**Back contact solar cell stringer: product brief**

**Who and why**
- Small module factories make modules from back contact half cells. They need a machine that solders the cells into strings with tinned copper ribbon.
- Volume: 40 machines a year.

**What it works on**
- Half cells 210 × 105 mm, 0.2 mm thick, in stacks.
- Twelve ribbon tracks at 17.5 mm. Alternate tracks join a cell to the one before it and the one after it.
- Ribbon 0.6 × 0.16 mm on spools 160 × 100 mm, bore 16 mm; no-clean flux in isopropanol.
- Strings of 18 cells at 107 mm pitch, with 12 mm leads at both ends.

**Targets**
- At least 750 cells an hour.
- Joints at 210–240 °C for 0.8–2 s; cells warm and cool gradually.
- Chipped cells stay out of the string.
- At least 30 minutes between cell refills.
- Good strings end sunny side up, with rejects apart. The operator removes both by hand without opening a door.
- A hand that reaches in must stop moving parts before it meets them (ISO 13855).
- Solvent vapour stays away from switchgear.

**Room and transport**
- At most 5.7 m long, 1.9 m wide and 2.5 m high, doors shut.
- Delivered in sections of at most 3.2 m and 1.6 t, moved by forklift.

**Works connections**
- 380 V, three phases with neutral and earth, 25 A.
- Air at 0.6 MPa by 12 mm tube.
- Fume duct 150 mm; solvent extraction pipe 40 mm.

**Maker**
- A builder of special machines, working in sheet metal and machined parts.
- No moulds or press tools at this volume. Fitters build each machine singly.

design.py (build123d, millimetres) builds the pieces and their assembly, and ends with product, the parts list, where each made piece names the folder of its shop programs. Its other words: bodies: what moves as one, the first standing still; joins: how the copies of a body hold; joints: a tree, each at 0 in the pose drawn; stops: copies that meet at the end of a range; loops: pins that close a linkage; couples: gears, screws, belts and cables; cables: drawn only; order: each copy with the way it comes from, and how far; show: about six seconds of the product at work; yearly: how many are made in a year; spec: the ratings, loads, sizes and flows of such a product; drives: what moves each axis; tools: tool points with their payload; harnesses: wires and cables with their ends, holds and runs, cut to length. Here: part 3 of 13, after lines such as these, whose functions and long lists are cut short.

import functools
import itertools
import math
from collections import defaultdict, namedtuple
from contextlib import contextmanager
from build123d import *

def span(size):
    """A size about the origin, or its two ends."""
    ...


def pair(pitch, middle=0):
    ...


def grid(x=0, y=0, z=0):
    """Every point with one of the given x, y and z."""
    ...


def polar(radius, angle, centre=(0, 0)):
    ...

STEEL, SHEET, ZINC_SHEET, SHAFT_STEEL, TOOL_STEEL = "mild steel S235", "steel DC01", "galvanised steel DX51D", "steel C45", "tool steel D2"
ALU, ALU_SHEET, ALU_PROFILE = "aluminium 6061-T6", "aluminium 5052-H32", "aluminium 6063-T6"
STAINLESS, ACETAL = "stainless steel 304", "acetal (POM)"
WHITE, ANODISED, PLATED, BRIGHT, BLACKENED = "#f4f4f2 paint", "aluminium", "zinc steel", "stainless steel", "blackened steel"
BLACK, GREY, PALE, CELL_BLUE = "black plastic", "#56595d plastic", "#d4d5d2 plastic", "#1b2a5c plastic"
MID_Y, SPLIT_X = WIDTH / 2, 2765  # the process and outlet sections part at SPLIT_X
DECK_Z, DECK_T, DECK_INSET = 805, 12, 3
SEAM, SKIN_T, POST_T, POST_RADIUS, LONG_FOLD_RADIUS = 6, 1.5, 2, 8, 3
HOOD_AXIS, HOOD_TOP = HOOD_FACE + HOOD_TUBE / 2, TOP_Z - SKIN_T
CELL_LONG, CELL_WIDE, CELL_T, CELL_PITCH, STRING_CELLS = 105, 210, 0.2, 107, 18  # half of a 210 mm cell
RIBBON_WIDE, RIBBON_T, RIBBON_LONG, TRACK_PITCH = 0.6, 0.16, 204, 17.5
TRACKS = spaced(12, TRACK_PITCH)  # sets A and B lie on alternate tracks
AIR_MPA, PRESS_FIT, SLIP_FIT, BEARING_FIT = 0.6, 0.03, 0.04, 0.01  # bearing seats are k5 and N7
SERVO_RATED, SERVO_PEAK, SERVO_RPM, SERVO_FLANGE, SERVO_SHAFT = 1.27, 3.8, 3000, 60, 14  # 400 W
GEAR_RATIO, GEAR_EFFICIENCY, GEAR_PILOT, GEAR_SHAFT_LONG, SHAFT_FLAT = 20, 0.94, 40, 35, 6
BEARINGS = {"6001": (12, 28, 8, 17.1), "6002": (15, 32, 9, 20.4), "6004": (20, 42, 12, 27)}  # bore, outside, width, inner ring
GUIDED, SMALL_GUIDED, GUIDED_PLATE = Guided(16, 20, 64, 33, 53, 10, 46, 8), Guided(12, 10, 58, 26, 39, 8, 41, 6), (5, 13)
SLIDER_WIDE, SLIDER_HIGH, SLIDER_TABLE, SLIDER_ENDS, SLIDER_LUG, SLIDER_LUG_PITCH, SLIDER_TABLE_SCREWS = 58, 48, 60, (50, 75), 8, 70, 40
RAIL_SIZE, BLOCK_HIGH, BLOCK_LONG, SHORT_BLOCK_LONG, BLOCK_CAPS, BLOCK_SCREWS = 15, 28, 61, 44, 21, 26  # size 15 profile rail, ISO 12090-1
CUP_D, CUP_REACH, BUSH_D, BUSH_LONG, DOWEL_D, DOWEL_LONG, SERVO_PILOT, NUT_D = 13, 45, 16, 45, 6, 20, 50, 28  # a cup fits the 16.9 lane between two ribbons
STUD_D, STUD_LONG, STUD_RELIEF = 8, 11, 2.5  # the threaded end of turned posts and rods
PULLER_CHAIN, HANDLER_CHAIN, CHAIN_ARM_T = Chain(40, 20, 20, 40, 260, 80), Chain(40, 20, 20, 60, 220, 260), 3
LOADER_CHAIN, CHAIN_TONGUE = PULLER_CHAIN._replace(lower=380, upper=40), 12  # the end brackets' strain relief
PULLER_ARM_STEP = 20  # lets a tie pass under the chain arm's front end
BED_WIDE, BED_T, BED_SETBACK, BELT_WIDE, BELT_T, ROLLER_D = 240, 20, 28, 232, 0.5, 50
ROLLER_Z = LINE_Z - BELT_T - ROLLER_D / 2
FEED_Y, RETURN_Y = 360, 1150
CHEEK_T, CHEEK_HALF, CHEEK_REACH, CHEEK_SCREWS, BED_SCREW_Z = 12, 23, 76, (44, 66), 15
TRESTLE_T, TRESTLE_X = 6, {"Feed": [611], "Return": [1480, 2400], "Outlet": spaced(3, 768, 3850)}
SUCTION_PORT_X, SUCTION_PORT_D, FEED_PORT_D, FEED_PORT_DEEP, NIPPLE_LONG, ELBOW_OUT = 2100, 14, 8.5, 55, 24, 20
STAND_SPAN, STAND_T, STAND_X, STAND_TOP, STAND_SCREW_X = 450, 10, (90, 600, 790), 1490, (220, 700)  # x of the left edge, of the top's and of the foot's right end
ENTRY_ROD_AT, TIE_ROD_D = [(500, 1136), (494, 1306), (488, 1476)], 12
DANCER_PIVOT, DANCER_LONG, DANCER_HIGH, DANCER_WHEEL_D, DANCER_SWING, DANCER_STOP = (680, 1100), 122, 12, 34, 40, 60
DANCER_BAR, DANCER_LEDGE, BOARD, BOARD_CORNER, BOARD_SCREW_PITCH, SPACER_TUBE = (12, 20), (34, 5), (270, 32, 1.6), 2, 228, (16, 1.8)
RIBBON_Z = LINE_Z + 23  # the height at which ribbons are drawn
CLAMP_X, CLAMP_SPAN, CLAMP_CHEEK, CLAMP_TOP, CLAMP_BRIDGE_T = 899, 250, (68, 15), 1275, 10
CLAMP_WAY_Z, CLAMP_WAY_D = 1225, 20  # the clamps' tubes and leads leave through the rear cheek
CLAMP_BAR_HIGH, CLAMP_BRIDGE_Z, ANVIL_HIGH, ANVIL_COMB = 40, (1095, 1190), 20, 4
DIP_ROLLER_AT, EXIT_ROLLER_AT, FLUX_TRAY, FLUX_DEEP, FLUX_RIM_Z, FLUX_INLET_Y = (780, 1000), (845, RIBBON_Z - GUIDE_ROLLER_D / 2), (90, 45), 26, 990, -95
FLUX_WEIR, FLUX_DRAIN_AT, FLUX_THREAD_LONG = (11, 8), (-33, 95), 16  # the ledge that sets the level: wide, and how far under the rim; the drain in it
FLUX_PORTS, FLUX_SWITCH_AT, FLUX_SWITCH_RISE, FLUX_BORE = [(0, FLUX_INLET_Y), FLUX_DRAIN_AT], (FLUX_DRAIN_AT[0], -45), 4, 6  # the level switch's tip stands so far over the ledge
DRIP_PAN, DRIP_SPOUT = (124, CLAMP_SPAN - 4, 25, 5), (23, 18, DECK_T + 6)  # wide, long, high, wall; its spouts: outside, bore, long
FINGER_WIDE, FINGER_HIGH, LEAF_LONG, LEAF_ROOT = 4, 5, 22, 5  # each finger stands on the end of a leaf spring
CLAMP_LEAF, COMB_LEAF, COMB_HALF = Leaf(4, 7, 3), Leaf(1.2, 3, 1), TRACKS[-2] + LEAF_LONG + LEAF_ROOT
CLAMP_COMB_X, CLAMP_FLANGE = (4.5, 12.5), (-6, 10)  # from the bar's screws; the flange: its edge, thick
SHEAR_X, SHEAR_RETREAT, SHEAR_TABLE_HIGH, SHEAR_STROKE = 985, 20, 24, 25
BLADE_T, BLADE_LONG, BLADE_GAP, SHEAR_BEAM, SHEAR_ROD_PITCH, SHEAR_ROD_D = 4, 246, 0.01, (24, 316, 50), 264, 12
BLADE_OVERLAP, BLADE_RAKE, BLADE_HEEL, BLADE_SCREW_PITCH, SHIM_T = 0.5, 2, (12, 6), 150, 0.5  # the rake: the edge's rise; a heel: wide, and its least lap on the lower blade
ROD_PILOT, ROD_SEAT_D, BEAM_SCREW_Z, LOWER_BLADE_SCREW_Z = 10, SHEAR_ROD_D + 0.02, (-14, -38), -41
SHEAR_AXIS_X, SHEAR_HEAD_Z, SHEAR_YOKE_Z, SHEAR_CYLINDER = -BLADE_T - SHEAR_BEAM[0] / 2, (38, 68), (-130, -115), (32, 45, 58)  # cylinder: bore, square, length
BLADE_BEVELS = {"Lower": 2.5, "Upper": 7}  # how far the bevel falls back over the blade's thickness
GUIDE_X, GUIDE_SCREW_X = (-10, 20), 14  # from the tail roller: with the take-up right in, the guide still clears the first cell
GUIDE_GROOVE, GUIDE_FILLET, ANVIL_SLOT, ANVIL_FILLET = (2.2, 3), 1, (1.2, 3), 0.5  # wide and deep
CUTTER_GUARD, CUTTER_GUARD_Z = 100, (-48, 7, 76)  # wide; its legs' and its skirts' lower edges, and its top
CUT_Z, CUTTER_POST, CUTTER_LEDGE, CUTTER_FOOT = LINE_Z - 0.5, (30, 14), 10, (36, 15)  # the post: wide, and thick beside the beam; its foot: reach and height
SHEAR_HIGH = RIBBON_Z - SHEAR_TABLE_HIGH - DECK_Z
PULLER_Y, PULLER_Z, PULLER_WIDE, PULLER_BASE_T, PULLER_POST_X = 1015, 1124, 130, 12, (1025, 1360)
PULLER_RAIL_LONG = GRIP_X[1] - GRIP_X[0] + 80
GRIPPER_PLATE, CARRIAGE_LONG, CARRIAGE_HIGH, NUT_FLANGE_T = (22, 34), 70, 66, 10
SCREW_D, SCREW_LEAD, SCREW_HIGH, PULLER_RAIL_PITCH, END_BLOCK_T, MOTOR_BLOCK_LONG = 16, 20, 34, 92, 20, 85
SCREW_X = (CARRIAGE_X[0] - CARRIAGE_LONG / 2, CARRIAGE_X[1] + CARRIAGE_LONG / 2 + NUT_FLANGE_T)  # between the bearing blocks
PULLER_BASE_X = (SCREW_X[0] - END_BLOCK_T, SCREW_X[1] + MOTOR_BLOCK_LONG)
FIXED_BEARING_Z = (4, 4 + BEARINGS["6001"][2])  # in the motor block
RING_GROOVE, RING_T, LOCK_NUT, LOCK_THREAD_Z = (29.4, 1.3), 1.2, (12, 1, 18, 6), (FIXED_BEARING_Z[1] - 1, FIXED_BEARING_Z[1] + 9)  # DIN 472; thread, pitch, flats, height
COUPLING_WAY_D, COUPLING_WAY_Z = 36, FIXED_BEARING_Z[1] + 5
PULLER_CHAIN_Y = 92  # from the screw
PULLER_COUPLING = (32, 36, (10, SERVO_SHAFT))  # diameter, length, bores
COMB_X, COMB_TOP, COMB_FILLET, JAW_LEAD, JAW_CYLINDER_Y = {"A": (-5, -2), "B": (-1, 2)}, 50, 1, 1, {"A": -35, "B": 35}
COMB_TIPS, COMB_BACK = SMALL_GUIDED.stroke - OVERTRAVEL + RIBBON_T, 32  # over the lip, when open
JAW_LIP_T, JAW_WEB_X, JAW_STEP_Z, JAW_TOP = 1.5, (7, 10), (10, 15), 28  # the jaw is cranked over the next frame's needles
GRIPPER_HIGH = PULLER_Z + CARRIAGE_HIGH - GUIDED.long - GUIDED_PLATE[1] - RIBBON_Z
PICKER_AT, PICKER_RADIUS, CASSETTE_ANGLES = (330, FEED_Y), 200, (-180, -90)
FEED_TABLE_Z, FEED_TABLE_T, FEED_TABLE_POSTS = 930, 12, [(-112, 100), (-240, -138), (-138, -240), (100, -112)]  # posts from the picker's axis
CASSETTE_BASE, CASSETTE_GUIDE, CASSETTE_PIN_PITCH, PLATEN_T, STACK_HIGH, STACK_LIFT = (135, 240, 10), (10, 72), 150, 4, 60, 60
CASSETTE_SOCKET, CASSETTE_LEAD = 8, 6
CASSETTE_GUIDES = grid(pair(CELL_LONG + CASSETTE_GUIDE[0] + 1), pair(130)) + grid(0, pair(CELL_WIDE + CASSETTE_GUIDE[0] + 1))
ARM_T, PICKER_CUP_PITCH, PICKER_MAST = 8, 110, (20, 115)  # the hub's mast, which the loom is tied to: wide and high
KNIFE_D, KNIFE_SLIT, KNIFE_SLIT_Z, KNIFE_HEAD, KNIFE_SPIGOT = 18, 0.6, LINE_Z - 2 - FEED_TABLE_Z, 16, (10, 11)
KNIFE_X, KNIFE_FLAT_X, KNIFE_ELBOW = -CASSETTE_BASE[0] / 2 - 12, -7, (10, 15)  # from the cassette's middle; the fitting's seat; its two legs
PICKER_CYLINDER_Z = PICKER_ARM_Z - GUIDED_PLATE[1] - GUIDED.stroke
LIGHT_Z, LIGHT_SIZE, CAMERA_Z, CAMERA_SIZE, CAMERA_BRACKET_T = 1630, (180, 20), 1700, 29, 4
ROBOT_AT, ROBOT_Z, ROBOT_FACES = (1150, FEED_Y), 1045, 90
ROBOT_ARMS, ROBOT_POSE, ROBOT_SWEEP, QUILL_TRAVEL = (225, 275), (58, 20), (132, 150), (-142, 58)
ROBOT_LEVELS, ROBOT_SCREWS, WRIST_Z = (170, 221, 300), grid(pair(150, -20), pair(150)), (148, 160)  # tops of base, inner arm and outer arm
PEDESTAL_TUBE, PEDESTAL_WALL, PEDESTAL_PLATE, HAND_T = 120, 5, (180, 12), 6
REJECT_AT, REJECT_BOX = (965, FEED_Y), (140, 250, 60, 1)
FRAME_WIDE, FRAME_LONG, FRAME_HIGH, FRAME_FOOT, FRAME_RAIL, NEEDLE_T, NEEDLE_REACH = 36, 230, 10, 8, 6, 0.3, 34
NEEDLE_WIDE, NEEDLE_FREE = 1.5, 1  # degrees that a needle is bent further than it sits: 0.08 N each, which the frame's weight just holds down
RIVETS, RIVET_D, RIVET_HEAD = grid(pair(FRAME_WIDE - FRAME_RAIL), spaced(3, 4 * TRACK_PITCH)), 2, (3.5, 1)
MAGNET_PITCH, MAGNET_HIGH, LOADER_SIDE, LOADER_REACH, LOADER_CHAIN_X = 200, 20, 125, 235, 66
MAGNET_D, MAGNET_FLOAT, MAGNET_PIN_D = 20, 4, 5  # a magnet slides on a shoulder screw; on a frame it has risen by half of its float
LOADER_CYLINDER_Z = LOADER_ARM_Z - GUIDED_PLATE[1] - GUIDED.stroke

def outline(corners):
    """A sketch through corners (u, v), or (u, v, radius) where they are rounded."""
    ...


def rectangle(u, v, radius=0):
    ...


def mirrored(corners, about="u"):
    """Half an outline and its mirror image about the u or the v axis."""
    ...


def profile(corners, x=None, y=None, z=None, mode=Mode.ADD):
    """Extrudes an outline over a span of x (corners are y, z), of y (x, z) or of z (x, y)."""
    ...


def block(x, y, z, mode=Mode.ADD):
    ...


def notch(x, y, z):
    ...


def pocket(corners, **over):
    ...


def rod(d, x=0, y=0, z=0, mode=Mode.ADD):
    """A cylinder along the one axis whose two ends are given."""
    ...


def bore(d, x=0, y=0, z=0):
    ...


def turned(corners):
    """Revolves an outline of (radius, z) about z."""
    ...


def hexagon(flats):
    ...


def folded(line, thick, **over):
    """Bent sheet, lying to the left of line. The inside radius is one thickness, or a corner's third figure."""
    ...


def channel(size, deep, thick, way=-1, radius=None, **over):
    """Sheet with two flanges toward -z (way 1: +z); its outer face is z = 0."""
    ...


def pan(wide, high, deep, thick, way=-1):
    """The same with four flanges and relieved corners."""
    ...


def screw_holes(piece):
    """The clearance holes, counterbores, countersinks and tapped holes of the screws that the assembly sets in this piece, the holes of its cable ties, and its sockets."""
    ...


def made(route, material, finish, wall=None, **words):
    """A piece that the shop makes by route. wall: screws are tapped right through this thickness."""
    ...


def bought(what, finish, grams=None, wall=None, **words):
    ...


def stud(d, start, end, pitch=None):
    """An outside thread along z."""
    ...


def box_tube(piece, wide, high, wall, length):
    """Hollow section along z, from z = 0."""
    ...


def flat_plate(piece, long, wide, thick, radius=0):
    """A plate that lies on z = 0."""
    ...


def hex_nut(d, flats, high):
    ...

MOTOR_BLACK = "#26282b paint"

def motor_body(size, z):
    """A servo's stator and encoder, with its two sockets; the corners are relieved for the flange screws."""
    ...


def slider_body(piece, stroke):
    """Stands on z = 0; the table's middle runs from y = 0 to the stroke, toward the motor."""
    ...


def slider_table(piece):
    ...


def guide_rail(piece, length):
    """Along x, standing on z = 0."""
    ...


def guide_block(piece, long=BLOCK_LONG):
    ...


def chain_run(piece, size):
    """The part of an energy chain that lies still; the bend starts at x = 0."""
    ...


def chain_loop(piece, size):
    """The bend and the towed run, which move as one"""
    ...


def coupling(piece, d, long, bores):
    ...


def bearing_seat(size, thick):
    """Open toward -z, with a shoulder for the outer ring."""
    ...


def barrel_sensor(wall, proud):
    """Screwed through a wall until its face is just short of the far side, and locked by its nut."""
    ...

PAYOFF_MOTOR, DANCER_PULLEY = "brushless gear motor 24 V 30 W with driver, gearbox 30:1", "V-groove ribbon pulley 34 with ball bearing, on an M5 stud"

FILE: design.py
@made("saw", ALU, ANODISED)
def make_dancer_spacer():
    with BuildPart() as p:
        rod(SPACER_TUBE[0], z=(0, (STAND_SPAN - len(TRACKS) * TRACK_PITCH) / 2))
        bore(SPACER_TUBE[0] - 2 * SPACER_TUBE[1], z=(0, STAND_SPAN))
    return p.part


@made("mill", "brass C360", "brass", 5)
def make_dancer_arm():
    """Its weight tensions one ribbon. The pivot is z, and the track lies in z = 0."""
    half = TRACK_PITCH / 2 - 0.1
    with BuildPart() as p:
        with BuildSketch(Plane.XY.offset(-half)) as side:
            add(outline(mirrored([(0, -DANCER_HIGH / 2), (-DANCER_LONG - 7, -DANCER_HIGH / 2, 4)])))
            Circle(11)
            fillet(side.vertices().sort_by_distance((-11, 0, 0))[:2], 6.5)
        extrude(amount=5)
        rod(22, z=span(2 * half))
        bore(TIE_ROD_D + 0.1, z=span(2 * half))
        screw_holes("Dancer arm")
    return p.part


@bought(DANCER_PULLEY, BRIGHT, 4, material=STAINLESS, threads=stud(5, 0, -5))
def make_dancer_stud():
    with BuildPart() as p:
        turned([(0, -5), (2.5, -5), (2.5, 0), (5, 0), (5, 0.6), (4, 0.6), (4, 6.8), (5, 6.8), (5, 9), (0, 9)])
    return p.part


@bought(DANCER_PULLEY, BLACK, 8, material=ACETAL)
def make_dancer_wheel():
    r = DANCER_WHEEL_D / 2
    with BuildPart() as p:
        turned([(4.05, 0.7), (r + 2, 0.7), (r + 2, 1.5), (r, 3), (r, 4.4), (r + 2, 5.9), (r + 2, 6.7), (4.05, 6.7)])
    return p.part


def cross_bar(piece, wide, long, high):
    """A bar that lies across the line, under z = 0."""
    with BuildPart() as p:
        block(wide, long, (-high, 0))
        screw_holes(piece)
    return p.part


@made("saw, mill, drill, anodise", ALU, ANODISED)
def make_dancer_rest():
    """The arms lie on its top; the sensor board lies on its ledge, and looks up at them."""
    (wide, high), (ledge, down) = DANCER_BAR, DANCER_LEDGE
    with BuildPart() as p:
        block((-wide / 2, wide / 2 + ledge), STAND_SPAN, (-high, 0))
        notch((wide / 2, wide / 2 + ledge), STAND_SPAN, (-down, 0))
        screw_holes("Dancer rest")
    return p.part


@made("board", "FR4", "green plastic")
def make_dancer_board():
    """Twelve reflex sensors, 24 V: each starts its spool's motor when the arm above it lifts."""
    return flat_plate("Dancer board", *BOARD, BOARD_CORNER)


# ---- Flux bath and ribbon clamps
@made("router, drill, anodise", ALU, ANODISED)
def make_clamp_cheek():
    half, left, shelf = CLAMP_CHEEK[0] / 2, DIP_ROLLER_AT[0] - FLUX_TRAY[0] / 2 - CLAMP_X, RIBBON_Z + 20 - DECK_Z
    with BuildPart() as p:
        profile([(left, 0), (half, 0), (half, CLAMP_TOP - DECK_Z), (-half, CLAMP_TOP - DECK_Z), (-half, shelf, 10), (left, shelf, 10)], y=CLAMP_CHEEK[1])
        bore(CLAMP_WAY_D, 0, span(CLAMP_CHEEK[1]), CLAMP_WAY_Z - DECK_Z)
        screw_holes("Clamp cheek")
    return p.part


@made("mill", "PP ESD", BLACK)
def make_flux_tray():
    """The pump feeds it from below; what rises over the ledge runs back to the tank."""
    (wide, high), wall = FLUX_TRAY, 7
    half, long = wide / 2 - wall, CLAMP_SPAN - 2 * wall
    with BuildPart() as p:
        block(wide, CLAMP_SPAN, (-high, 0))
        pocket(rectangle(2 * half, long, 6.5), z=(-FLUX_WEIR[1], 0))
        pocket(rectangle((FLUX_WEIR[0] - half, half), long, 6.5), z=(-FLUX_DEEP, 0))
        with Locations(FLUX_DRAIN_AT, FLUX_SWITCH_AT):
            bore(FLUX_BORE, z=(-high, 0))
        screw_holes("Flux tray")
    return p.part


@bought("optical level switch M8 with sealing ring, stem 40, Ex ia, 24 V", BRIGHT, 20, material=STAINLESS, threads=stud(8, 0, -FLUX_THREAD_LONG))
def make_level_switch():
    """Stops the pump if the drain blocks, before the bath reaches its rim."""
    r, tip = FLUX_BORE / 2 - 0.2, FLUX_WEIR[1] - FLUX_TRAY[1] - FLUX_SWITCH_RISE
    with BuildPart() as p:
        turned([(0, tip), (r, tip + r), (r, -FLUX_THREAD_LONG), (4, -FLUX_THREAD_LONG), (4, 0), (5, 0), (5, NIPPLE_LONG), (0, NIPPLE_LONG)])
        profile(hexagon(13), z=(0, 5))
    return p.part


@made("mill", "PP ESD", BLACK)
def make_drip_pan():
    """Lies under the bath. Both hoses pass through its spouts, which lead a leak or an overflow through the deck into the spill pan"""
    (wide, long, high, wall), (outside, inside, drop) = DRIP_PAN, DRIP_SPOUT
    with BuildPart() as p:
        profile(rectangle(wide, long, 10 + wall), z=(0, high))
        pocket(rectangle(wide - 2 * wall, long - 2 * wall, 10), z=(wall, high))
        with Locations(*FLUX_PORTS):
            rod(outside, z=(-drop, 0))
            bore(inside, z=(-drop, wall))
    return p.part


@bought("stainless hose nipple M8 x 16 with union nut, for an 8 mm hose", BRIGHT, 12, material=STAINLESS, threads=stud(8, 0, -FLUX_THREAD_LONG))
def make_flux_nipple():
    with BuildPart() as p:
        rod(8, z=(-FLUX_THREAD_LONG, 0))
        profile(hexagon(13), z=(0, 5))
        rod(11, z=(0, NIPPLE_LONG))
        profile(hexagon(14), z=(10, NIPPLE_LONG))  # union nut
        bore(5, z=(-FLUX_THREAD_LONG, NIPPLE_LONG))
    return p.part


@made("mill, drill, harden, grind", "stainless steel 420", BRIGHT)
def make_clamp_anvil():
    """The clamps press the ribbons on its top; a slotted comb at its entry sets the tracks."""
    half, (wide, deep) = CLAMP_CHEEK[0] / 2, ANVIL_SLOT
    with BuildPart() as p:
        profile([(-half, -ANVIL_HIGH), (half, -ANVIL_HIGH), (half, 0), (ANVIL_COMB - half, 0, GUIDE_FILLET), (ANVIL_COMB - half, deep), (-half, deep)], y=CLAMP_SPAN)
        with Locations(*grid(0, TRACKS)):
            pocket(rectangle(wide, (0, deep + 1), ANVIL_FILLET), x=(-half, 0))
        screw_holes("Clamp anvil")
    return p.part


@made("saw, drill, anodise", ALU, ANODISED)
def make_clamp_bridge():
    return cross_bar("Clamp bridge", CLAMP_BRIDGE_T, CLAMP_SPAN, CLAMP_BRIDGE_Z[1] - CLAMP_BRIDGE_Z[0])


@made("saw, drill, anodise", ALU, ANODISED)
def make_clamp_head():
    return cross_bar("Clamp head", CLAMP_CHEEK[0], CLAMP_SPAN, 15)


def sprung_fingers(tips, leaf):
    """The lower edge of a comb, as corners (y, z): a finger for every other track, each on a leaf of its own, so that all six ribbons are pressed alike."""
    half, under, corners = FINGER_WIDE / 2, tips + FINGER_HIGH, []
    over, back = under + leaf.thick, under + leaf.thick + leaf.slot
    for y in TRACKS[::2]:
        root = y + LEAF_LONG
        corners += [(root, back, leaf.radius), (root, over, leaf.radius), (y - half, over), (y - half, tips), (y + half, tips), (y + half, under, leaf.radius),
                    (root + LEAF_ROOT, under), (root + LEAF_ROOT, back, leaf.radius)]
    return [(-COMB_HALF, back), *corners[:-1]]


@made("mill, drill", "PEEK", "#b8a88a plastic")
def make_clamp_bar():
    """Holds one ribbon set on the anvil; turned end for end it serves the other."""
    (face, back), (edge, thick), top = CLAMP_COMB_X, CLAMP_FLANGE, CLAMP_BAR_HIGH
    with BuildPart() as p:
        profile([*sprung_fingers(0, CLAMP_LEAF), (COMB_HALF, top), (-COMB_HALF, top)], x=CLAMP_COMB_X)
        profile([(back, top - thick - 5), (face, top - thick - 5), (face, top - thick, COMB_FILLET), (edge, top - thick), (edge, top), (back, top)], y=2 * COMB_HALF)
        screw_holes("Clamp bar")
    return p.part


@bought("miniature pressure regulator 0.05 to 0.7 MPa, M8 foot", GREY, 45, material=ALU, threads=stud(8, 0, -10))
def make_clamp_regulator():
    with BuildPart() as p:
        turned([(0, -10), (4, -10), (4, 0), (8, 0), (8, 22), (5, 22), (5, 26), (7, 26), (7, 38), (0, 38)])
        screw_holes("Clamp regulator")
    return p.part


# ---- Shears, for ribbons and for strings. The origin of their pieces is the middle of the lower cutting edge.
SHEAR_AIR, SHEAR_SLIDE = "compact air cylinder 32 x 25 with reed switches", "slide table air cylinder 16 x 20 with reed switches"


@made("mill, anodise", ALU, ANODISED)
def make_shear_beam():
    wide, long, high = SHEAR_BEAM
    with BuildPart() as p:
        with Locations((SHEAR_AXIS_X, 0)):
            block(wide, long, (-high, -BLADE_BEVELS["Lower"]))
            with Locations(*grid(0, pair(SHEAR_ROD_PITCH))):
                bore(BUSH_D, z=(-high, 0))
        screw_holes("Shear beam")
    return p.part


@made("saw, drill, harden, grind", TOOL_STEEL, BRIGHT)
def make_lower_blade():
    with BuildPart() as p:
        profile([(0, 0), (-BLADE_T, -BLADE_BEVELS["Lower"]), (-BLADE_T, 1 - SHEAR_BEAM[2]), (0, 1 - SHEAR_BEAM[2])], y=BLADE_LONG)
        screw_holes("Lower blade")
    return p.part


def raked_edge():
    """The two ends (y, z) of the upper cutting edge, with the shear open."""
    half, high = BLADE_LONG / 2 - BLADE_HEEL[0], SHEAR_STROKE - BLADE_OVERLAP
    return (-half, high - BLADE_RAKE), (half, high)


@made("saw, drill, harden, wire EDM, grind", TOOL_STEEL, BRIGHT)
def make_upper_blade():
    """Its two heels never leave the lower blade's face, and lead the raked edge past the other."""
    (start, end), heel_z = raked_edge(), -BLADE_HEEL[1]
    with BuildPart() as p:
        block((0, BLADE_T), BLADE_LONG, (heel_z, SHEAR_HEAD_Z[1]))
        throat = [Plane.XZ.offset(-y) * outline([(0, heel_z), (BLADE_T, heel_z), (BLADE_T, z + BLADE_BEVELS["Upper"]), (0, z)]) for y, z in (start, end)]
        loft(throat, ruled=True, mode=Mode.SUBTRACT)
        screw_holes("Upper blade")
    return p.part


@made("laser", STAINLESS, BRIGHT)
def make_blade_shim():
    """Sets the blade gap. It is chosen from 0.3 to 0.7 in steps of 0.02, so that both heels bear on the lower blade with the rods' play taken up."""
    with BuildPart() as p:
        profile(rectangle(BLADE_LONG, SHEAR_HEAD_Z, 2), x=(-SHIM_T, 0))
        screw_holes("Blade shim")
    return p.part


@made("mill, anodise", ALU, ANODISED)
def make_shear_head():
    """Two reamed seats locate the rods."""
    with BuildPart() as p:
        block((SHEAR_AXIS_X - SHEAR_BEAM[0] / 2, BLADE_GAP - SHIM_T), SHEAR_ROD_PITCH + 24, SHEAR_HEAD_Z)
        with Locations(*grid(SHEAR_AXIS_X, pair(SHEAR_ROD_PITCH), SHEAR_HEAD_Z[0])):
            bore(ROD_SEAT_D, z=(0, ROD_PILOT))
        screw_holes("Shear head")
    return p.part


@made("saw, drill, anodise", ALU, ANODISED)
def make_shear_yoke():
    return cross_bar("Shear yoke", SHEAR_BEAM[0], SHEAR_ROD_PITCH + 24, SHEAR_YOKE_Z[1] - SHEAR_YOKE_Z[0])


def stud_end(inside=0):
    """The outline of a stud under z = 0, with its lead and relief."""
    r, root = STUD_D / 2, STUD_D / 2 - 0.9
    return [(inside, -STUD_LONG), (root, -STUD_LONG), (r, r - root - STUD_LONG), (r, -STUD_RELIEF), (root, -STUD_RELIEF), (root, 0)]


def studded_rod(piece, d, long):
    """Stands on z = 0, with a stud below."""
    with BuildPart() as p:
        turned([*stud_end(), (d / 2, 0), (d / 2, long - 0.5), (d / 2 - 0.5, long), (0, long)])
        screw_holes(piece)
    return p.part


@made("turn, grind", "hardened shaft steel", "chrome", threads=stud(STUD_D, -STUD_RELIEF, -STUD_LONG))
def make_shear_rod():
    """The pilot over the stud keeps the bar's h6; the rest is ground to run in the bush."""
    r, running, long = SHEAR_ROD_D / 2, (SHEAR_ROD_D - SLIP_FIT) / 2, SHEAR_HEAD_Z[0] + ROD_PILOT - SHEAR_YOKE_Z[1]
    with BuildPart() as p:
        turned([*stud_end(), (r, 0), (r, ROD_PILOT), (running, ROD_PILOT), (running, long - 0.5), (running - 0.5, long), (0, long)])
        screw_holes("Shear rod")
    return p.part


@bought("graphite bronze bush 12 x 16 x 45", "bronze", 32, material="phosphor bronze")
def make_guide_bush():
    with BuildPart() as p:
        rod(BUSH_D + PRESS_FIT, z=(0, BUSH_LONG))
        bore(SHEAR_ROD_D, z=(0, BUSH_LONG))
    return p.part


@made("laser, brake, drill, powder", STEEL, "#5c5f63 paint")
def make_shear_stand():
    half, top = SHEAR_BEAM[1] / 2 + TRESTLE_T, SHEAR_HIGH - 2
    with BuildPart() as p:
        folded([(-half, top), (-half, 0, 8), (half, 0, 8), (half, top)], TRESTLE_T, x=30)
        screw_holes("Shear stand")
    return p.part


@made("mill, drill, anodise", ALU, ANODISED)
def make_cutter_post():
    """The string cutter's beam lies on its ledge, which sets the edge 0.5 under the belts. y = 0 is the beam's end."""
    (wide, thick), top = CUTTER_POST, CUT_Z - DECK_Z
    with BuildPart() as p:
        block(wide, (0, thick), (0, top - BLADE_BEVELS["Lower"]))
        block(wide, (-CUTTER_LEDGE, 0), (0, top - SHEAR_BEAM[2]))
        block(wide, (-CUTTER_FOOT[0], 0), (0, CUTTER_FOOT[1]))
        screw_holes("Cutter post")
    return p.part

@made("laser, brake, powder", SHEET, "#8d9094 paint")
def make_cutter_guard():
    """Covers the string cutter, which stands in the open bay. Its skirts end 7 over the lower edge."""
    (foot, skirt, top), long, relief = CUTTER_GUARD_Z, SHEAR_BEAM[1] + 2 * (CUTTER_POST[1] + SKIN_T), 4 * SKIN_T + 1
    with BuildPart() as p:
        with Locations((0, 0, top)):
            channel(CUTTER_GUARD, top - skirt, SKIN_T, y=long - relief)
            channel(long, top - foot, SKIN_T, x=CUTTER_GUARD - relief)
        screw_holes("Cutter guard")
    return p.part


def cylinder_body(piece, wide, deep, long, bore_d, rod_d, stroke):
    """The rod leaves at z = 0, along z."""
    with BuildPart() as p:
        profile(rectangle(wide, deep, 4), z=(-long, 0))
        bore(bore_d, z=(-stroke - 20, -10))
        bore(rod_d + 0.1, z=(-10, 0))
        screw_holes(piece)
    return p.part


def piston_rod(piece, bore_d, rod_d, stroke, proud):
    with BuildPart() as p:
        rod(bore_d - 0.1, z=(-stroke - 20, -stroke - 10))
        rod(rod_d, z=(-stroke - 10, proud))
        screw_holes(piece)
    return p.part


@bought(SHEAR_AIR, ANODISED, 220)
def make_shear_cylinder():
    bore_d, square, long = SHEAR_CYLINDER
    return cylinder_body("Shear cylinder", square, square + 12, long, bore_d, 16, SHEAR_STROKE)


@bought(SHEAR_AIR, "chrome", 80)
def make_shear_piston():
    return piston_rod("Shear piston", SHEAR_CYLINDER[0], 16, SHEAR_STROKE, -SHEAR_YOKE_Z[1] - SHEAR_BEAM[2] - SHEAR_CYLINDER[2])


@bought(SHEAR_SLIDE, ANODISED, 260)
def make_shear_slide():
    with BuildPart() as p:
        block((-30 - SHEAR_RETREAT, 30), 100, (0, 8))
        block((-30 - SHEAR_RETREAT, 30), 70, (0, SHEAR_TABLE_HIGH - 9))
        pocket(mirrored([(18, 5), (12, SHEAR_TABLE_HIGH - 9)], "v"), x=(-22 - SHEAR_RETREAT, 22))
        screw_holes("Shear slide")
    return p.part


@bought(SHEAR_SLIDE, BRIGHT, 160, 8)
def make_shear_slide_table():
    with BuildPart() as p:
        profile(mirrored([(17.9, 5.05), (11.9, SHEAR_TABLE_HIGH - 9), (11.9, SHEAR_TABLE_HIGH - 8), (35, SHEAR_TABLE_HIGH - 8), (35, SHEAR_TABLE_HIGH)], "v"), x=44)
        screw_holes("Shear slide table")
    return p.part


@made("mill, harden, black", "stainless steel 420", BLACKENED)
def make_ribbon_guide():
    """Bridges the tail roller, whose axis is the origin; its grooves keep the cut ribbons on their tracks."""
    under, top = ROLLER_D / 2 + BELT_T + 10, RIBBON_Z - ROLLER_Z - 4
    with BuildPart() as p:
        profile(mirrored([(BED_WIDE / 2, under, GUIDE_FILLET), (BED_WIDE / 2, CHEEK_HALF), (BED_WIDE / 2 + CHEEK_T, CHEEK_HALF), (BED_WIDE / 2 + CHEEK_T, top)], "v"), x=GUIDE_X)
        with Locations(*grid(0, TRACKS)):
            pocket(rectangle(GUIDE_GROOVE[0], (top - GUIDE_GROOVE[1], top + 2), GUIDE_FILLET), x=80)
        screw_holes("Ribbon guide")
    return p.part


# ---- Ribbon puller
PULLER_RAIL, BALL_SCREW, PULLER_SERVO = f"profile rail 15 x {PULLER_RAIL_LONG} with block", "ball screw 16 x 20 with flanged nut, ends machined", "servo motor 400 W 230 V, 60 flange"
PULLER_ENERGY_CHAIN = "energy chain 40 x 20, radius 40, with end brackets"
PULLER_POST, NUT_SCREWS = (50, 40), [polar(19, a) for a in (45, 135, 225, 315)]


def post(piece, wide, deep, high):
    with BuildPart() as p:
        block(wide, deep, (0, high))
        screw_holes(piece)
    return p.part


@made("saw, mill, anodise", ALU, ANODISED)
def make_puller_post():
    return post("Puller post", *PULLER_POST, PULLER_Z - PULLER_BASE_T - DECK_Z)


@made("router, drill, anodise", ALU, ANODISED, PULLER_BASE_T)
def make_puller_base():
    """The energy chain lies along its rear edge."""
    return flat_plate("Puller base", PULLER_BASE_X[1] - PULLER_BASE_X[0], (1 - PULLER_WIDE / 2, PULLER_CHAIN_Y + PULLER_CHAIN.wide / 2 + 4), PULLER_BASE_T, 3)


@bought(PULLER_ENERGY_CHAIN, BLACK, 80, material="PA6-GF30")
def make_puller_chain():
    return chain_run("Puller chain", PULLER_CHAIN)


@bought(PULLER_ENERGY_CHAIN, BLACK, 65, material="PA6-GF30")
def make_puller_chain_loop():
    return chain_loop("Puller chain loop", PULLER_CHAIN)


@made("laser, brake, drill, zinc", STEEL, PLATED, CHAIN_ARM_T)
def make_puller_chain_arm():
    """Stands on the carriage, and tows the chain. The gripper's loom is tied to its raised front end."""
    rise = 2 * PULLER_CHAIN.radius - (CARRIAGE_HIGH - 10) - CHAIN_ARM_T
    with BuildPart() as p:
        folded([(-50, PULLER_ARM_STEP), (-10, PULLER_ARM_STEP), (-10, 0), (46, 0), (46, rise), (PULLER_CHAIN_Y + PULLER_CHAIN.wide / 2, rise)], CHAIN_ARM_T, x=40)
        screw_holes("Puller chain arm")
    return p.part


@bought(PULLER_RAIL, BRIGHT, 610)
def make_puller_rail():
    return guide_rail("Puller rail", PULLER_RAIL_LONG)


@bought(PULLER_RAIL, "#3f6b4a paint", 180)
def make_puller_block():
    return guide_block("Puller block")


@made("mill, anodise", ALU, ANODISED)
def make_screw_end_block():
    """The screw's axis is z, and the base lies toward -y."""
    with BuildPart() as p:
        profile(mirrored([(32, -SCREW_HIGH), (32, 22, 3)], "v"), z=(0, END_BLOCK_T))
        bearing_seat("6001", END_BLOCK_T)
        screw_holes("Screw end block")
    return p.part


@made("mill, anodise", ALU, ANODISED)
def make_screw_motor_block():
    """The motor's pilot and the seat of the fixed bearing are bored in line, from the motor's end."""
    outside, (shoulder, groove) = BEARINGS["6001"][1], FIXED_BEARING_Z
    with BuildPart() as p:
        block(64, (-SCREW_HIGH, 31), (0, MOTOR_BLOCK_LONG))
        pocket(rectangle(40, (22, MOTOR_BLOCK_LONG - 10), 10.5), y=(-20, 31))
        bore(outside - 5, z=(0, shoulder))
        bore(outside - BEARING_FIT, z=(shoulder, COUPLING_WAY_Z))
        bore(RING_GROOVE[0], z=(groove, groove + RING_GROOVE[1]))
        bore(COUPLING_WAY_D, z=(COUPLING_WAY_Z, MOTOR_BLOCK_LONG))
        bore(SERVO_PILOT, z=(MOTOR_BLOCK_LONG - 3.5, MOTOR_BLOCK_LONG))
        screw_holes("Screw motor block")
    return p.part


@bought("retaining ring for bores DIN 472, 28 x 1.2", BLACKENED, 2, material="spring steel", flexible=True)
def make_retaining_ring():
    r = RING_GROOVE[0] / 2
    with BuildPart() as p:
        with BuildSketch():
            Circle(r)
            with Locations((0, 0.4)):
                Circle(r - 2.5, mode=Mode.SUBTRACT)
            with PolarLocations(r - 2.3, 2, 72, 72):  # eyes for the pliers
                Circle(2.2)
                Circle(1, mode=Mode.SUBTRACT)
            add(outline([(0, 0), polar(2 * r, 78), polar(2 * r, 102)]), mode=Mode.SUBTRACT)
        extrude(amount=RING_T)
    return p.part


@bought("self-locking shaft nut M12 x 1 for ball screw bearings", BLACKENED, 9, material=SHAFT_STEEL, threads=[{**stud(LOCK_NUT[0], 0, LOCK_NUT[3], LOCK_NUT[1])[0], "male": False}])
def make_bearing_nut():
    return hex_nut(LOCK_NUT[0], *LOCK_NUT[2:])


@bought(BALL_SCREW, BRIGHT, 700, material=SHAFT_STEEL, threads=stud(LOCK_NUT[0], *(SCREW_X[1] - SCREW_X[0] + z for z in LOCK_THREAD_Z), LOCK_NUT[1]))
def make_puller_screw():
    long, (inside, _, wide, _) = SCREW_X[1] - SCREW_X[0], BEARINGS["6001"]
    with BuildPart() as p:
        rod(SCREW_D, z=(0, long + FIXED_BEARING_Z[0]))
        rod(inside + BEARING_FIT, z=(-wide, long + LOCK_THREAD_Z[0]))
        rod(LOCK_NUT[0], z=(long, long + LOCK_THREAD_Z[1]))
        rod(PULLER_COUPLING[2][0], z=(long, long + MOTOR_BLOCK_LONG - 32))
    return p.part


@bought(BALL_SCREW, BRIGHT, 220, material=SHAFT_STEEL)
def make_puller_nut():
    with BuildPart() as p:
        rod(48, z=(0, NUT_FLANGE_T))
        block(48, 40, (0, NUT_FLANGE_T), Mode.INTERSECT)
        rod(6, 0, (0, 27), NUT_FLANGE_T / 2)  # grease nipple
        rod(NUT_D - SLIP_FIT, z=(-45, 0))
        bore(SCREW_D + 0.1, z=(-45, NUT_FLANGE_T))
        screw_holes("Puller nut")
    return p.part


@bought("set screw disc coupling 32 x 36, bores 10 and 14", ANODISED, 60, material=ALU)
def make_puller_coupling():
    return coupling("Puller coupling", *PULLER_COUPLING)


@bought(PULLER_SERVO, MOTOR_BLACK, 1200)
def make_puller_motor():
    with BuildPart() as p:
        profile(rectangle(SERVO_FLANGE, SERVO_FLANGE, 4), z=(-8, 0))
        motor_body(SERVO_FLANGE, (-125, -8))
        rod(SERVO_PILOT - SLIP_FIT, z=(0, 3))
        bore(SERVO_SHAFT + 0.1, z=(-20, 3))
        screw_holes("Puller motor")
    return p.part


@bought(PULLER_SERVO, BRIGHT, 60, material=SHAFT_STEEL)
def make_puller_motor_shaft():
    with BuildPart() as p:
        rod(SERVO_SHAFT, z=(-20, 30))
    return p.part


@made("mill, anodise", ALU, ANODISED)
def make_puller_carriage():
    """z = 0 is the face that the rails stand on."""
    with BuildPart() as p:
        profile(mirrored([(26, 12), (26, BLOCK_HIGH), (PULLER_WIDE / 2, BLOCK_HIGH), (PULLER_WIDE / 2, CARRIAGE_HIGH - 10)], "v"), x=CARRIAGE_LONG)
        block(CARRIAGE_LONG, (-PULLER_WIDE / 2 - 10, -PULLER_WIDE / 2), (12, CARRIAGE_HIGH))  # seat of the lift cylinder
        bore(NUT_D, span(CARRIAGE_LONG), 0, SCREW_HIGH)
        screw_holes("Puller carriage")
    return p.part


GRIPPER_HANG_Y = PULLER_Y - PULLER_WIDE / 2 - 10 - GUIDED.thick / 2 - MID_Y


@made("mill, anodise", ALU, ANODISED)
def make_gripper_plate():
    """The gripper's pieces have their origin in the middle of the jaw's bite."""
    half, top = BLADE_LONG / 2, COMB_TOP + GUIDED_PLATE[1] + SMALL_GUIDED.long
    with BuildPart() as p:
        profile([(-half, 14), (GRIPPER_HANG_Y + 12, 14), (GRIPPER_HANG_Y + 12, GRIPPER_HIGH), (80, GRIPPER_HIGH, 10), (70, top), (-70, top), (-half, 34)], x=GRIPPER_PLATE)
        with Locations((sum(GRIPPER_PLATE) / 2, GRIPPER_HANG_Y)):
            block(36, 24, (GRIPPER_HIGH - 10, GRIPPER_HIGH))
        screw_holes("Gripper plate")
    return p.part


@made("mill, drill, harden, grind, black", TOOL_STEEL, BLACKENED, 6)
def make_gripper_jaw():
    """Its lip slides under the ribbon ends."""
    nose, back, (throat, heel), (under, over) = COMB_X["A"][0] - JAW_LEAD, GRIPPER_PLATE[0], JAW_WEB_X, JAW_STEP_Z
    with BuildPart() as p:
        profile([(nose, -JAW_LIP_T), (heel, -JAW_LIP_T), (heel, under, COMB_FILLET), (back, under), (back, JAW_TOP), (back - 6, JAW_TOP), (back - 6, over, COMB_FILLET),
                 (throat, over), (throat, 0, COMB_FILLET), (nose + JAW_LEAD, 0), (nose, -JAW_LEAD)], y=BLADE_LONG)
        screw_holes("Gripper jaw")
    return p.part


def finger_comb(which):
    """Six sprung fingers that close on one set of ribbons, drawn open."""
    x, lug, root = COMB_X[which], tuple(pair(44, JAW_CYLINDER_Y["A"])), 4.5
    back = [(COMB_HALF, COMB_BACK), (lug[1], COMB_BACK, root), (lug[1], COMB_TOP), (lug[0], COMB_TOP), (lug[0], COMB_BACK, root), (-COMB_HALF, COMB_BACK)]
    with BuildPart() as p:
        profile([*sprung_fingers(COMB_TIPS, COMB_LEAF), *back], x=x)
        profile([(x[0], COMB_BACK), (x[1], COMB_BACK), (x[1], COMB_TOP - 6, COMB_FILLET), (15, COMB_TOP - 6), (15, COMB_TOP), (x[0], COMB_TOP)], y=lug)
        if which == "B":
            mirror(about=Plane.XZ, mode=Mode.REPLACE)
        screw_holes(f"Finger comb {which.lower()}")
    return p.part


@made("mill, drill, harden, wire EDM, grind, black", TOOL_STEEL, BLACKENED)
def make_finger_comb_a():
    return finger_comb("A")


@made("mill, drill, harden, wire EDM, grind, black", TOOL_STEEL, BLACKENED)
def make_finger_comb_b():
    return finger_comb("B")


# ---- Cassettes, picker and camera
STACK_ACTUATOR, SCARA = "captive stepper linear actuator 42, stroke 60, lead screw 2, 24 V 1.5 A", "four-axis SCARA servo robot, reach 500, 6 kg, 230 V 1.1 kW"


@made("mill, anodise", ALU, ANODISED, FEED_TABLE_T)
def make_feed_table():
    """Its origin is the picker's axis, on the top face."""
    far, half = -PICKER_RADIUS - CASSETTE_BASE[0] / 2, CASSETTE_BASE[1] / 2
    with BuildPart() as p:
        profile([(far, half, 5), (far, -half - 35, 5), (-half - 35, -half - 35, 12), (-half - 35, far, 5), (half, far, 5), (half, -100, 12), (50, 50, 12), (-100, half, 12)], z=(-FEED_TABLE_T, 0))
        bore(GEAR_PILOT, z=(-FEED_TABLE_T, 0))
        for angle in CASSETTE_ANGLES:
            with Locations(Rot(0, 0, angle) * Pos(PICKER_RADIUS, 0, 0)):
                bore(24, z=(-FEED_TABLE_T, 0))
                bore(KNIFE_SPIGOT[0], KNIFE_X, 0, (-FEED_TABLE_T, 0))
                bore(8, KNIFE_X + KNIFE_FLAT_X - KNIFE_ELBOW[0], 0, (-FEED_TABLE_T, 0))  # for the air knife's tube
                with Locations(*grid(0, pair(CASSETTE_PIN_PITCH))):
                    bore(DOWEL_D, z=(-FEED_TABLE_T, 0))
        screw_holes("Feed table")
    return p.part


@made("turn, zinc", SHAFT_STEEL, PLATED, threads=stud(STUD_D, -STUD_RELIEF, -STUD_LONG))
def make_feed_table_post():
    return studded_rod("Feed table post", 25, FEED_TABLE_Z - FEED_TABLE_T - DECK_Z)


@bought("ISO2338 6x20", BRIGHT)
def make_dowel_pin():
    with BuildPart() as p:
        rod(DOWEL_D + 0.012, z=(0, DOWEL_LONG))  # m6
        chamfer(p.edges().filter_by(GeomType.CIRCLE), 0.5)
    return p.part


@made("mill, anodise", ALU, ANODISED)
def make_cassette_base():
    wide, long, thick = CASSETTE_BASE
    with BuildPart() as p:
        profile(rectangle(wide, long, 6), z=(0, thick))
        bore(40, z=(0, thick))
        with Locations(*grid(0, pair(CASSETTE_PIN_PITCH))):
            bore(6.1, z=(0, thick))
        with Locations(*CASSETTE_GUIDES):
            bore(CASSETTE_SOCKET, z=(0, thick))
    return p.part


@made("turn", ACETAL, BLACK)
def make_cassette_guide():
    (d, high), pin = CASSETTE_GUIDE, CASSETTE_SOCKET / 2 + 0.04
    with BuildPart() as p:
        turned([(0, -9.5), (pin - 0.5, -9.5), (pin, -9), (pin, 0), (d / 2, 0), (d / 2, high - CASSETTE_LEAD), (d / 2 - 2, high), (0, high)])
    return p.part


@made("laser, anodise", ALU_SHEET, ANODISED)
def make_stack_platen():
    return flat_plate("Stack platen", CELL_LONG + 0.6, CELL_WIDE + 0.6, PLATEN_T, 3)


@bought("stack of 300 half cells 210 x 105", CELL_BLUE, 2800, material="glass", prop=True)
def make_cell_stack():
    return flat_plate("Cell stack", CELL_LONG, CELL_WIDE, STACK_HIGH, 1)


@bought("half cell 210 x 105", CELL_BLUE, 10, material="glass", prop=True)
def make_half_cell():
    return flat_plate("Half cell", CELL_LONG, CELL_WIDE, CELL_T, 1)


@bought(STACK_ACTUATOR, MOTOR_BLACK, 480)
def make_stack_lift():
    with BuildPart() as p:
        profile(rectangle(42, 42, 4), z=(-108, 0))
        bore(20, z=(-STACK_LIFT - 30, -20))
        bore(12.1, z=(-20, 0))
        screw_holes("Stack lift")
    return p.part


@bought(STACK_ACTUATOR, BRIGHT, 110)
def make_stack_lift_rod():
    top = FEED_TABLE_T + CASSETTE_BASE[2] + 1
    with BuildPart() as p:
        turned([(0, -STACK_LIFT - 30), (9.95, -STACK_LIFT - 30), (9.95, -STACK_LIFT - 20), (6, -STACK_LIFT - 20), (6, top - 5), (11.5, top - 5), (11.5, top), (0, top)])
    return p.part


@bought("inductive proximity sensor M8, 24 V", BRIGHT, 12, material=STAINLESS, threads=stud(8, 0, 0.5 - FEED_TABLE_T))
def make_cassette_sensor():
    return barrel_sensor(FEED_TABLE_T, 20)


@made("turn, mill, drill, anodise", ALU, ANODISED)
def make_air_knife():
    """Air enters at the flat behind its head and leaves by the slit, which parts the top cells. It is pressed into the table with that flat against a square."""
    r, head, seat, foot = KNIFE_D / 2, tuple(pair(KNIFE_HEAD, KNIFE_SLIT_Z)), (KNIFE_SPIGOT[0] + PRESS_FIT) / 2, -KNIFE_SPIGOT[1]
    with BuildPart() as p:
        turned([(0, foot), (seat - 0.5, foot), (seat, foot + 1), (seat, 0), (r, 0), (r, head[1], 1), (0, head[1])])
        notch((-r, KNIFE_FLAT_X), KNIFE_D, head)
        notch((0, r), KNIFE_D, (KNIFE_SLIT_Z, KNIFE_SLIT_Z + KNIFE_SLIT))
        screw_holes("Air knife")
    return p.part


@bought("swivel elbow push-in fitting M5 for 4 mm tube, with throttle", BRIGHT, 9, material="brass", threads=stud(5, 0, -4))
def make_elbow_fitting():
    out, leg = KNIFE_ELBOW
    with BuildPart() as p:
        rod(5, z=(-4, out + 9))
        profile(hexagon(8), z=(0, 4))
        rod(10, z=(4, out + 6))
        rod(8, 0, (0, leg), out)
        bore(3, z=(-4, out + 2))
        bore(2.5, 0, (0, leg), out)
        bore(4, 0, (leg - 8, leg), out)
    return p.part


@made("mill, anodise", ALU, ANODISED)
def make_picker_hub():
    back, top = GUIDED.thick / 2, PICKER_CYLINDER_Z - FEED_TABLE_Z
    with BuildPart() as p:
        profile([(-14, 2), (back + 12, 2), (back + 12, top), (back, top), (back, 26, 8.5), (-14, 26)], x=44)
        profile(rectangle((back, back + 12), (top, top + PICKER_MAST[1])), x=PICKER_MAST[0])
        bore(SERVO_SHAFT, z=(0, 26))
        screw_holes("Picker hub")
    return p.part


@made("router, drill, anodise", ALU, ANODISED, ARM_T)
def make_picker_arm():
    r = PICKER_RADIUS
    with BuildPart() as p:
        profile(mirrored([(-25, -14, 4), (r - 12, -14, 10), (r - 12, -66, 4), (r + 12, -66, 4)]), z=(0, ARM_T))
        screw_holes("Picker arm")
    return p.part


@made("laser, brake, black powder", STEEL, "black paint")
def make_camera_bracket():
    """Hangs on the side of the roof rail; its foot carries the light."""
    t = CAMERA_BRACKET_T
    with BuildPart() as p:
        folded([(-120, 0), (0, 0), (0, HOOD_TOP - 5 - LIGHT_Z)], t, y=110)
        bore(34, -t - CAMERA_SIZE / 2 - 20, 0, (0, t))
        screw_holes("Camera bracket")
    return p.part


@bought("area camera 12 Mpx with 25 mm lens and mounting foot, 24 V 4 W", BLACK, 190, material=ALU)
def make_camera():
    with BuildPart() as p:
        profile(rectangle(CAMERA_SIZE, CAMERA_SIZE, 3), z=span(42))
        block((0, CAMERA_SIZE / 2 + 20), 20, 36)
        rod(30, z=(-64, -21))
        screw_holes("Camera")
    return p.part


@bought("flat LED light 180 x 180 with camera hole, 24 V 20 W", PALE, 700, material=ALU)
def make_camera_light():
    with BuildPart() as p:
        profile(rectangle(LIGHT_SIZE[0], LIGHT_SIZE[0], 5), z=(-LIGHT_SIZE[1], 0))
        bore(50, z=(-LIGHT_SIZE[1], 0))
        screw_holes("Camera light")
    return p.part


@made("laser, brake", STAINLESS, BRIGHT)
def make_reject_box():
    with BuildPart() as p:
        pan(*REJECT_BOX, way=1)
    return p.part


# ---- Robot
@made("laser, weld, powder", STEEL, WHITE)
def make_pedestal_foot():
    return flat_plate("Pedestal foot", PEDESTAL_PLATE[0], *PEDESTAL_PLATE, 6)


@made("saw, weld, powder", STEEL, WHITE)
def make_pedestal_tube():
    return box_tube("Pedestal tube", PEDESTAL_TUBE, PEDESTAL_TUBE, PEDESTAL_WALL, ROBOT_Z - DECK_Z - 2 * PEDESTAL_PLATE[1])


@made("laser, weld, drill, powder", STEEL, WHITE, PEDESTAL_PLATE[1])
def make_pedestal_head():
    return flat_plate("Pedestal head", PEDESTAL_PLATE[0], *PEDESTAL_PLATE, 6)


@bought(SCARA, WHITE, 7500)
def make_robot_base():
    top = ROBOT_LEVELS[0]
    with BuildPart() as p:
        profile(rectangle((-110, 70), 180, 10), z=(0, 14))
        profile(mirrored([(-110, -62, 14), (62, -62, 58)]), z=(14, top - 20))
        rod(110, z=(top - 20, top))
        bore(70.1, z=(top - 30, top))
        screw_holes("Robot base")
    return p.part


def robot_link(long, wide, z, pivot_d):
    with BuildSketch(Plane.XY.offset(z[0] + 1)) as plan:
        SlotCenterPoint((long / 2, 0), (0, 0), wide)
    extrude(plan.sketch, z[1] - z[0] - 1)
    rod(pivot_d, z=(z[0] - 30, z[0] + 1))


@bought(SCARA, WHITE, 3000)
def make_robot_inner_arm():
    with BuildPart() as p:
        robot_link(ROBOT_ARMS[0], 106, ROBOT_LEVELS[:2], 70)
        fillet(p.edges().group_by(Axis.Z)[-1], 10)
        bore(50.1, ROBOT_ARMS[0], 0, (ROBOT_LEVELS[1] - 30, ROBOT_LEVELS[1]))
    return p.part


@bought(SCARA, WHITE, 5600)
def make_robot_outer_arm():
    top = ROBOT_LEVELS[2]
    with BuildPart() as p:
        robot_link(ROBOT_ARMS[1], 100, ROBOT_LEVELS[1:], 50)
        profile(rectangle((-46, 200), 92, 40), z=(top, top + 90))  # cover of three motors
        fillet(p.edges().group_by(Axis.Z)[-1], 20)
        bore(20.1, ROBOT_ARMS[1], 0, (ROBOT_LEVELS[1], top))
        screw_holes("Robot outer arm")
    return p.part


@bought(SCARA, "chrome", 750)
def make_robot_quill():
    top = ROBOT_LEVELS[2] - QUILL_TRAVEL[0]
    with BuildPart() as p:
        rod(20, z=(WRIST_Z[1], top + 25))
        rod(34, z=(WRIST_Z[1], ROBOT_LEVELS[1] + 1 - QUILL_TRAVEL[1]))  # stop collars
        rod(34, z=(top, top + 10))
        bore(14.1, z=(WRIST_Z[1], WRIST_Z[1] + 30))
        screw_holes("Robot quill")
    return p.part


@bought(SCARA, BRIGHT, 150, WRIST_Z[1] - WRIST_Z[0])
def make_robot_wrist():
    with BuildPart() as p:
        rod(48, z=WRIST_Z)
        rod(14, z=(WRIST_Z[1], WRIST_Z[1] + 30))
        screw_holes("Robot wrist")
    return p.part


@made("mill, anodise", ALU, ANODISED, HAND_T)
def make_robot_hand():
    with BuildPart() as p:
        profile(mirrored(mirrored([(-24, -45, 6), (-42, -45, 4), (-42, -72, 4)], "v")), z=(-HAND_T, 0))
        screw_holes("Robot hand")
    return p.part


# ---- Hold-down frames and their handlers
FRAME_SLIDER = "ball screw actuator, stroke 350, lead 12, with servo motor 100 W 230 V"
LOADER_ENERGY_CHAIN = "energy chain 40 x 20, radius 40, 27 links, with end brackets"
LAMP_SLIDER = "ball screw actuator, stroke 100, lead 6, with braked servo motor 100 W 230 V"
FRAME_WINDOW = rectangle(FRAME_WIDE - 2 * FRAME_RAIL, MAGNET_PITCH - MAGNET_D - 4, 4.5)
COMB_WINDOW = rectangle(FRAME_WIDE - 2 * FRAME_RAIL, MAGNET_PITCH + MAGNET_D + 4, 4.5)


def studded_frame(head_d, head_high):
    with BuildPart() as p:
        profile(rectangle(FRAME_WIDE, FRAME_LONG, 3), z=(0, FRAME_HIGH))
        notch(FRAME_WIDE, FRAME_LONG - 2 * FRAME_FOOT, (0, 4))
        pocket(FRAME_WINDOW, z=(0, FRAME_HIGH))
        with Locations((0, 0, FRAME_HIGH + NEEDLE_T)), Locations(*RIVETS):
            rod(RIVET_D, z=(-NEEDLE_T, 0))
            rod(head_d, z=(0, head_high))
    return p.part


@made("mill, passivate, rivet", "stainless steel 430", BRIGHT, set=True)
def make_holddown_frame():
    """Stands on the belt to both sides of the cell. Its studs are riveted over the needle comb."""
    return studded_frame(*RIVET_HEAD)


@made("laser, brake", "stainless spring steel 301", BRIGHT, flexible=True)
def make_needle_comb():
    """Two spring needles press on each track. Its window leaves the frame bare where the magnets land."""
    root, tip = FRAME_WIDE / 2 + 2, CELL_T + RIBBON_T - FRAME_HIGH
    with BuildPart() as p:
        profile(rectangle(FRAME_WIDE, FRAME_LONG, 3), z=(0, NEEDLE_T))
        with Locations(*grid(0, TRACKS)):
            folded([(-NEEDLE_REACH, tip), (-root, 0, 1.5), (root, 0, 1.5), (NEEDLE_REACH, tip)], NEEDLE_T, y=NEEDLE_WIDE)
        pocket(COMB_WINDOW, z=(0, NEEDLE_T))
        with Locations(*RIVETS):
            bore(RIVET_D + 0.2, z=(0, NEEDLE_T))
    return p.part


@bought(FRAME_SLIDER, ANODISED, 2700)
def make_frame_slider():
    return slider_body("Frame slider", RETURN_Y - MID_Y)


@bought(FRAME_SLIDER, BRIGHT, 300, 8)
def make_frame_slider_table():
    return slider_table("Frame slider table")


@made("laser, brake, drill, zinc", STEEL, PLATED, TRESTLE_T)
def make_loader_column():
    back = SLIDER_TABLE / 2 + 16
    with BuildPart() as p:
        folded([(-SLIDER_TABLE / 2, 0), (back, 0, 8), (back, LOADER_CYLINDER_Z - DECK_Z - SLIDER_HIGH)], TRESTLE_T, x=SLIDER_WIDE)
        screw_holes("Loader column")
    return p.part


@made("laser, brake, drill, zinc", STEEL, PLATED, CHAIN_ARM_T)
def make_loader_chain_arm():
    """Lies under two of the column's screws."""
    rise = 2 * LOADER_CHAIN.radius - SLIDER_HIGH - TRESTLE_T - CHAIN_ARM_T
    with BuildPart() as p:
        folded([(11, 0), (42, 0), (42, rise), (LOADER_CHAIN_X + LOADER_CHAIN.wide / 2, rise)], CHAIN_ARM_T, y=SLIDER_TABLE - 4)
        screw_holes("Loader chain arm")
    return p.part


@bought(LOADER_ENERGY_CHAIN, BLACK, 115, material="PA6-GF30")
def make_loader_chain():
    return chain_run("Loader chain", LOADER_CHAIN)


@bought(LOADER_ENERGY_CHAIN, BLACK, 55, material="PA6-GF30")
def make_loader_chain_loop():
    return chain_loop("Loader chain loop", LOADER_CHAIN)


@made("router, anodise", ALU, ANODISED)
def make_loader_arm():
    """Turned over, it serves the unloader."""
    x, near, far = LOADER_SIDE, MAGNET_PITCH / 2 - LOADER_REACH, -MAGNET_PITCH / 2 - LOADER_REACH
    with BuildPart() as p:
        profile([(-24, 14, 4), (-24, -14, 4), (x - 13, near, 12), (x - 13, far - 12, 4), (x + 13, far - 12, 4), (x + 13, near + 22, 12), (22, 14, 4)], z=ARM_T)
        with Locations(*grid(x, (near, far))):
            bore(MAGNET_PIN_D + 0.1, z=span(ARM_T))
        screw_holes("Loader arm")
    return p.part


@bought("holding electromagnet 20 x 20, 30 N, 24 V 2.5 W", PLATED, 40, material=STEEL)
def make_frame_magnet():
    with BuildPart() as p:
        rod(MAGNET_D, z=(-MAGNET_HIGH, 0))
        screw_holes("Frame magnet")
    return p.part
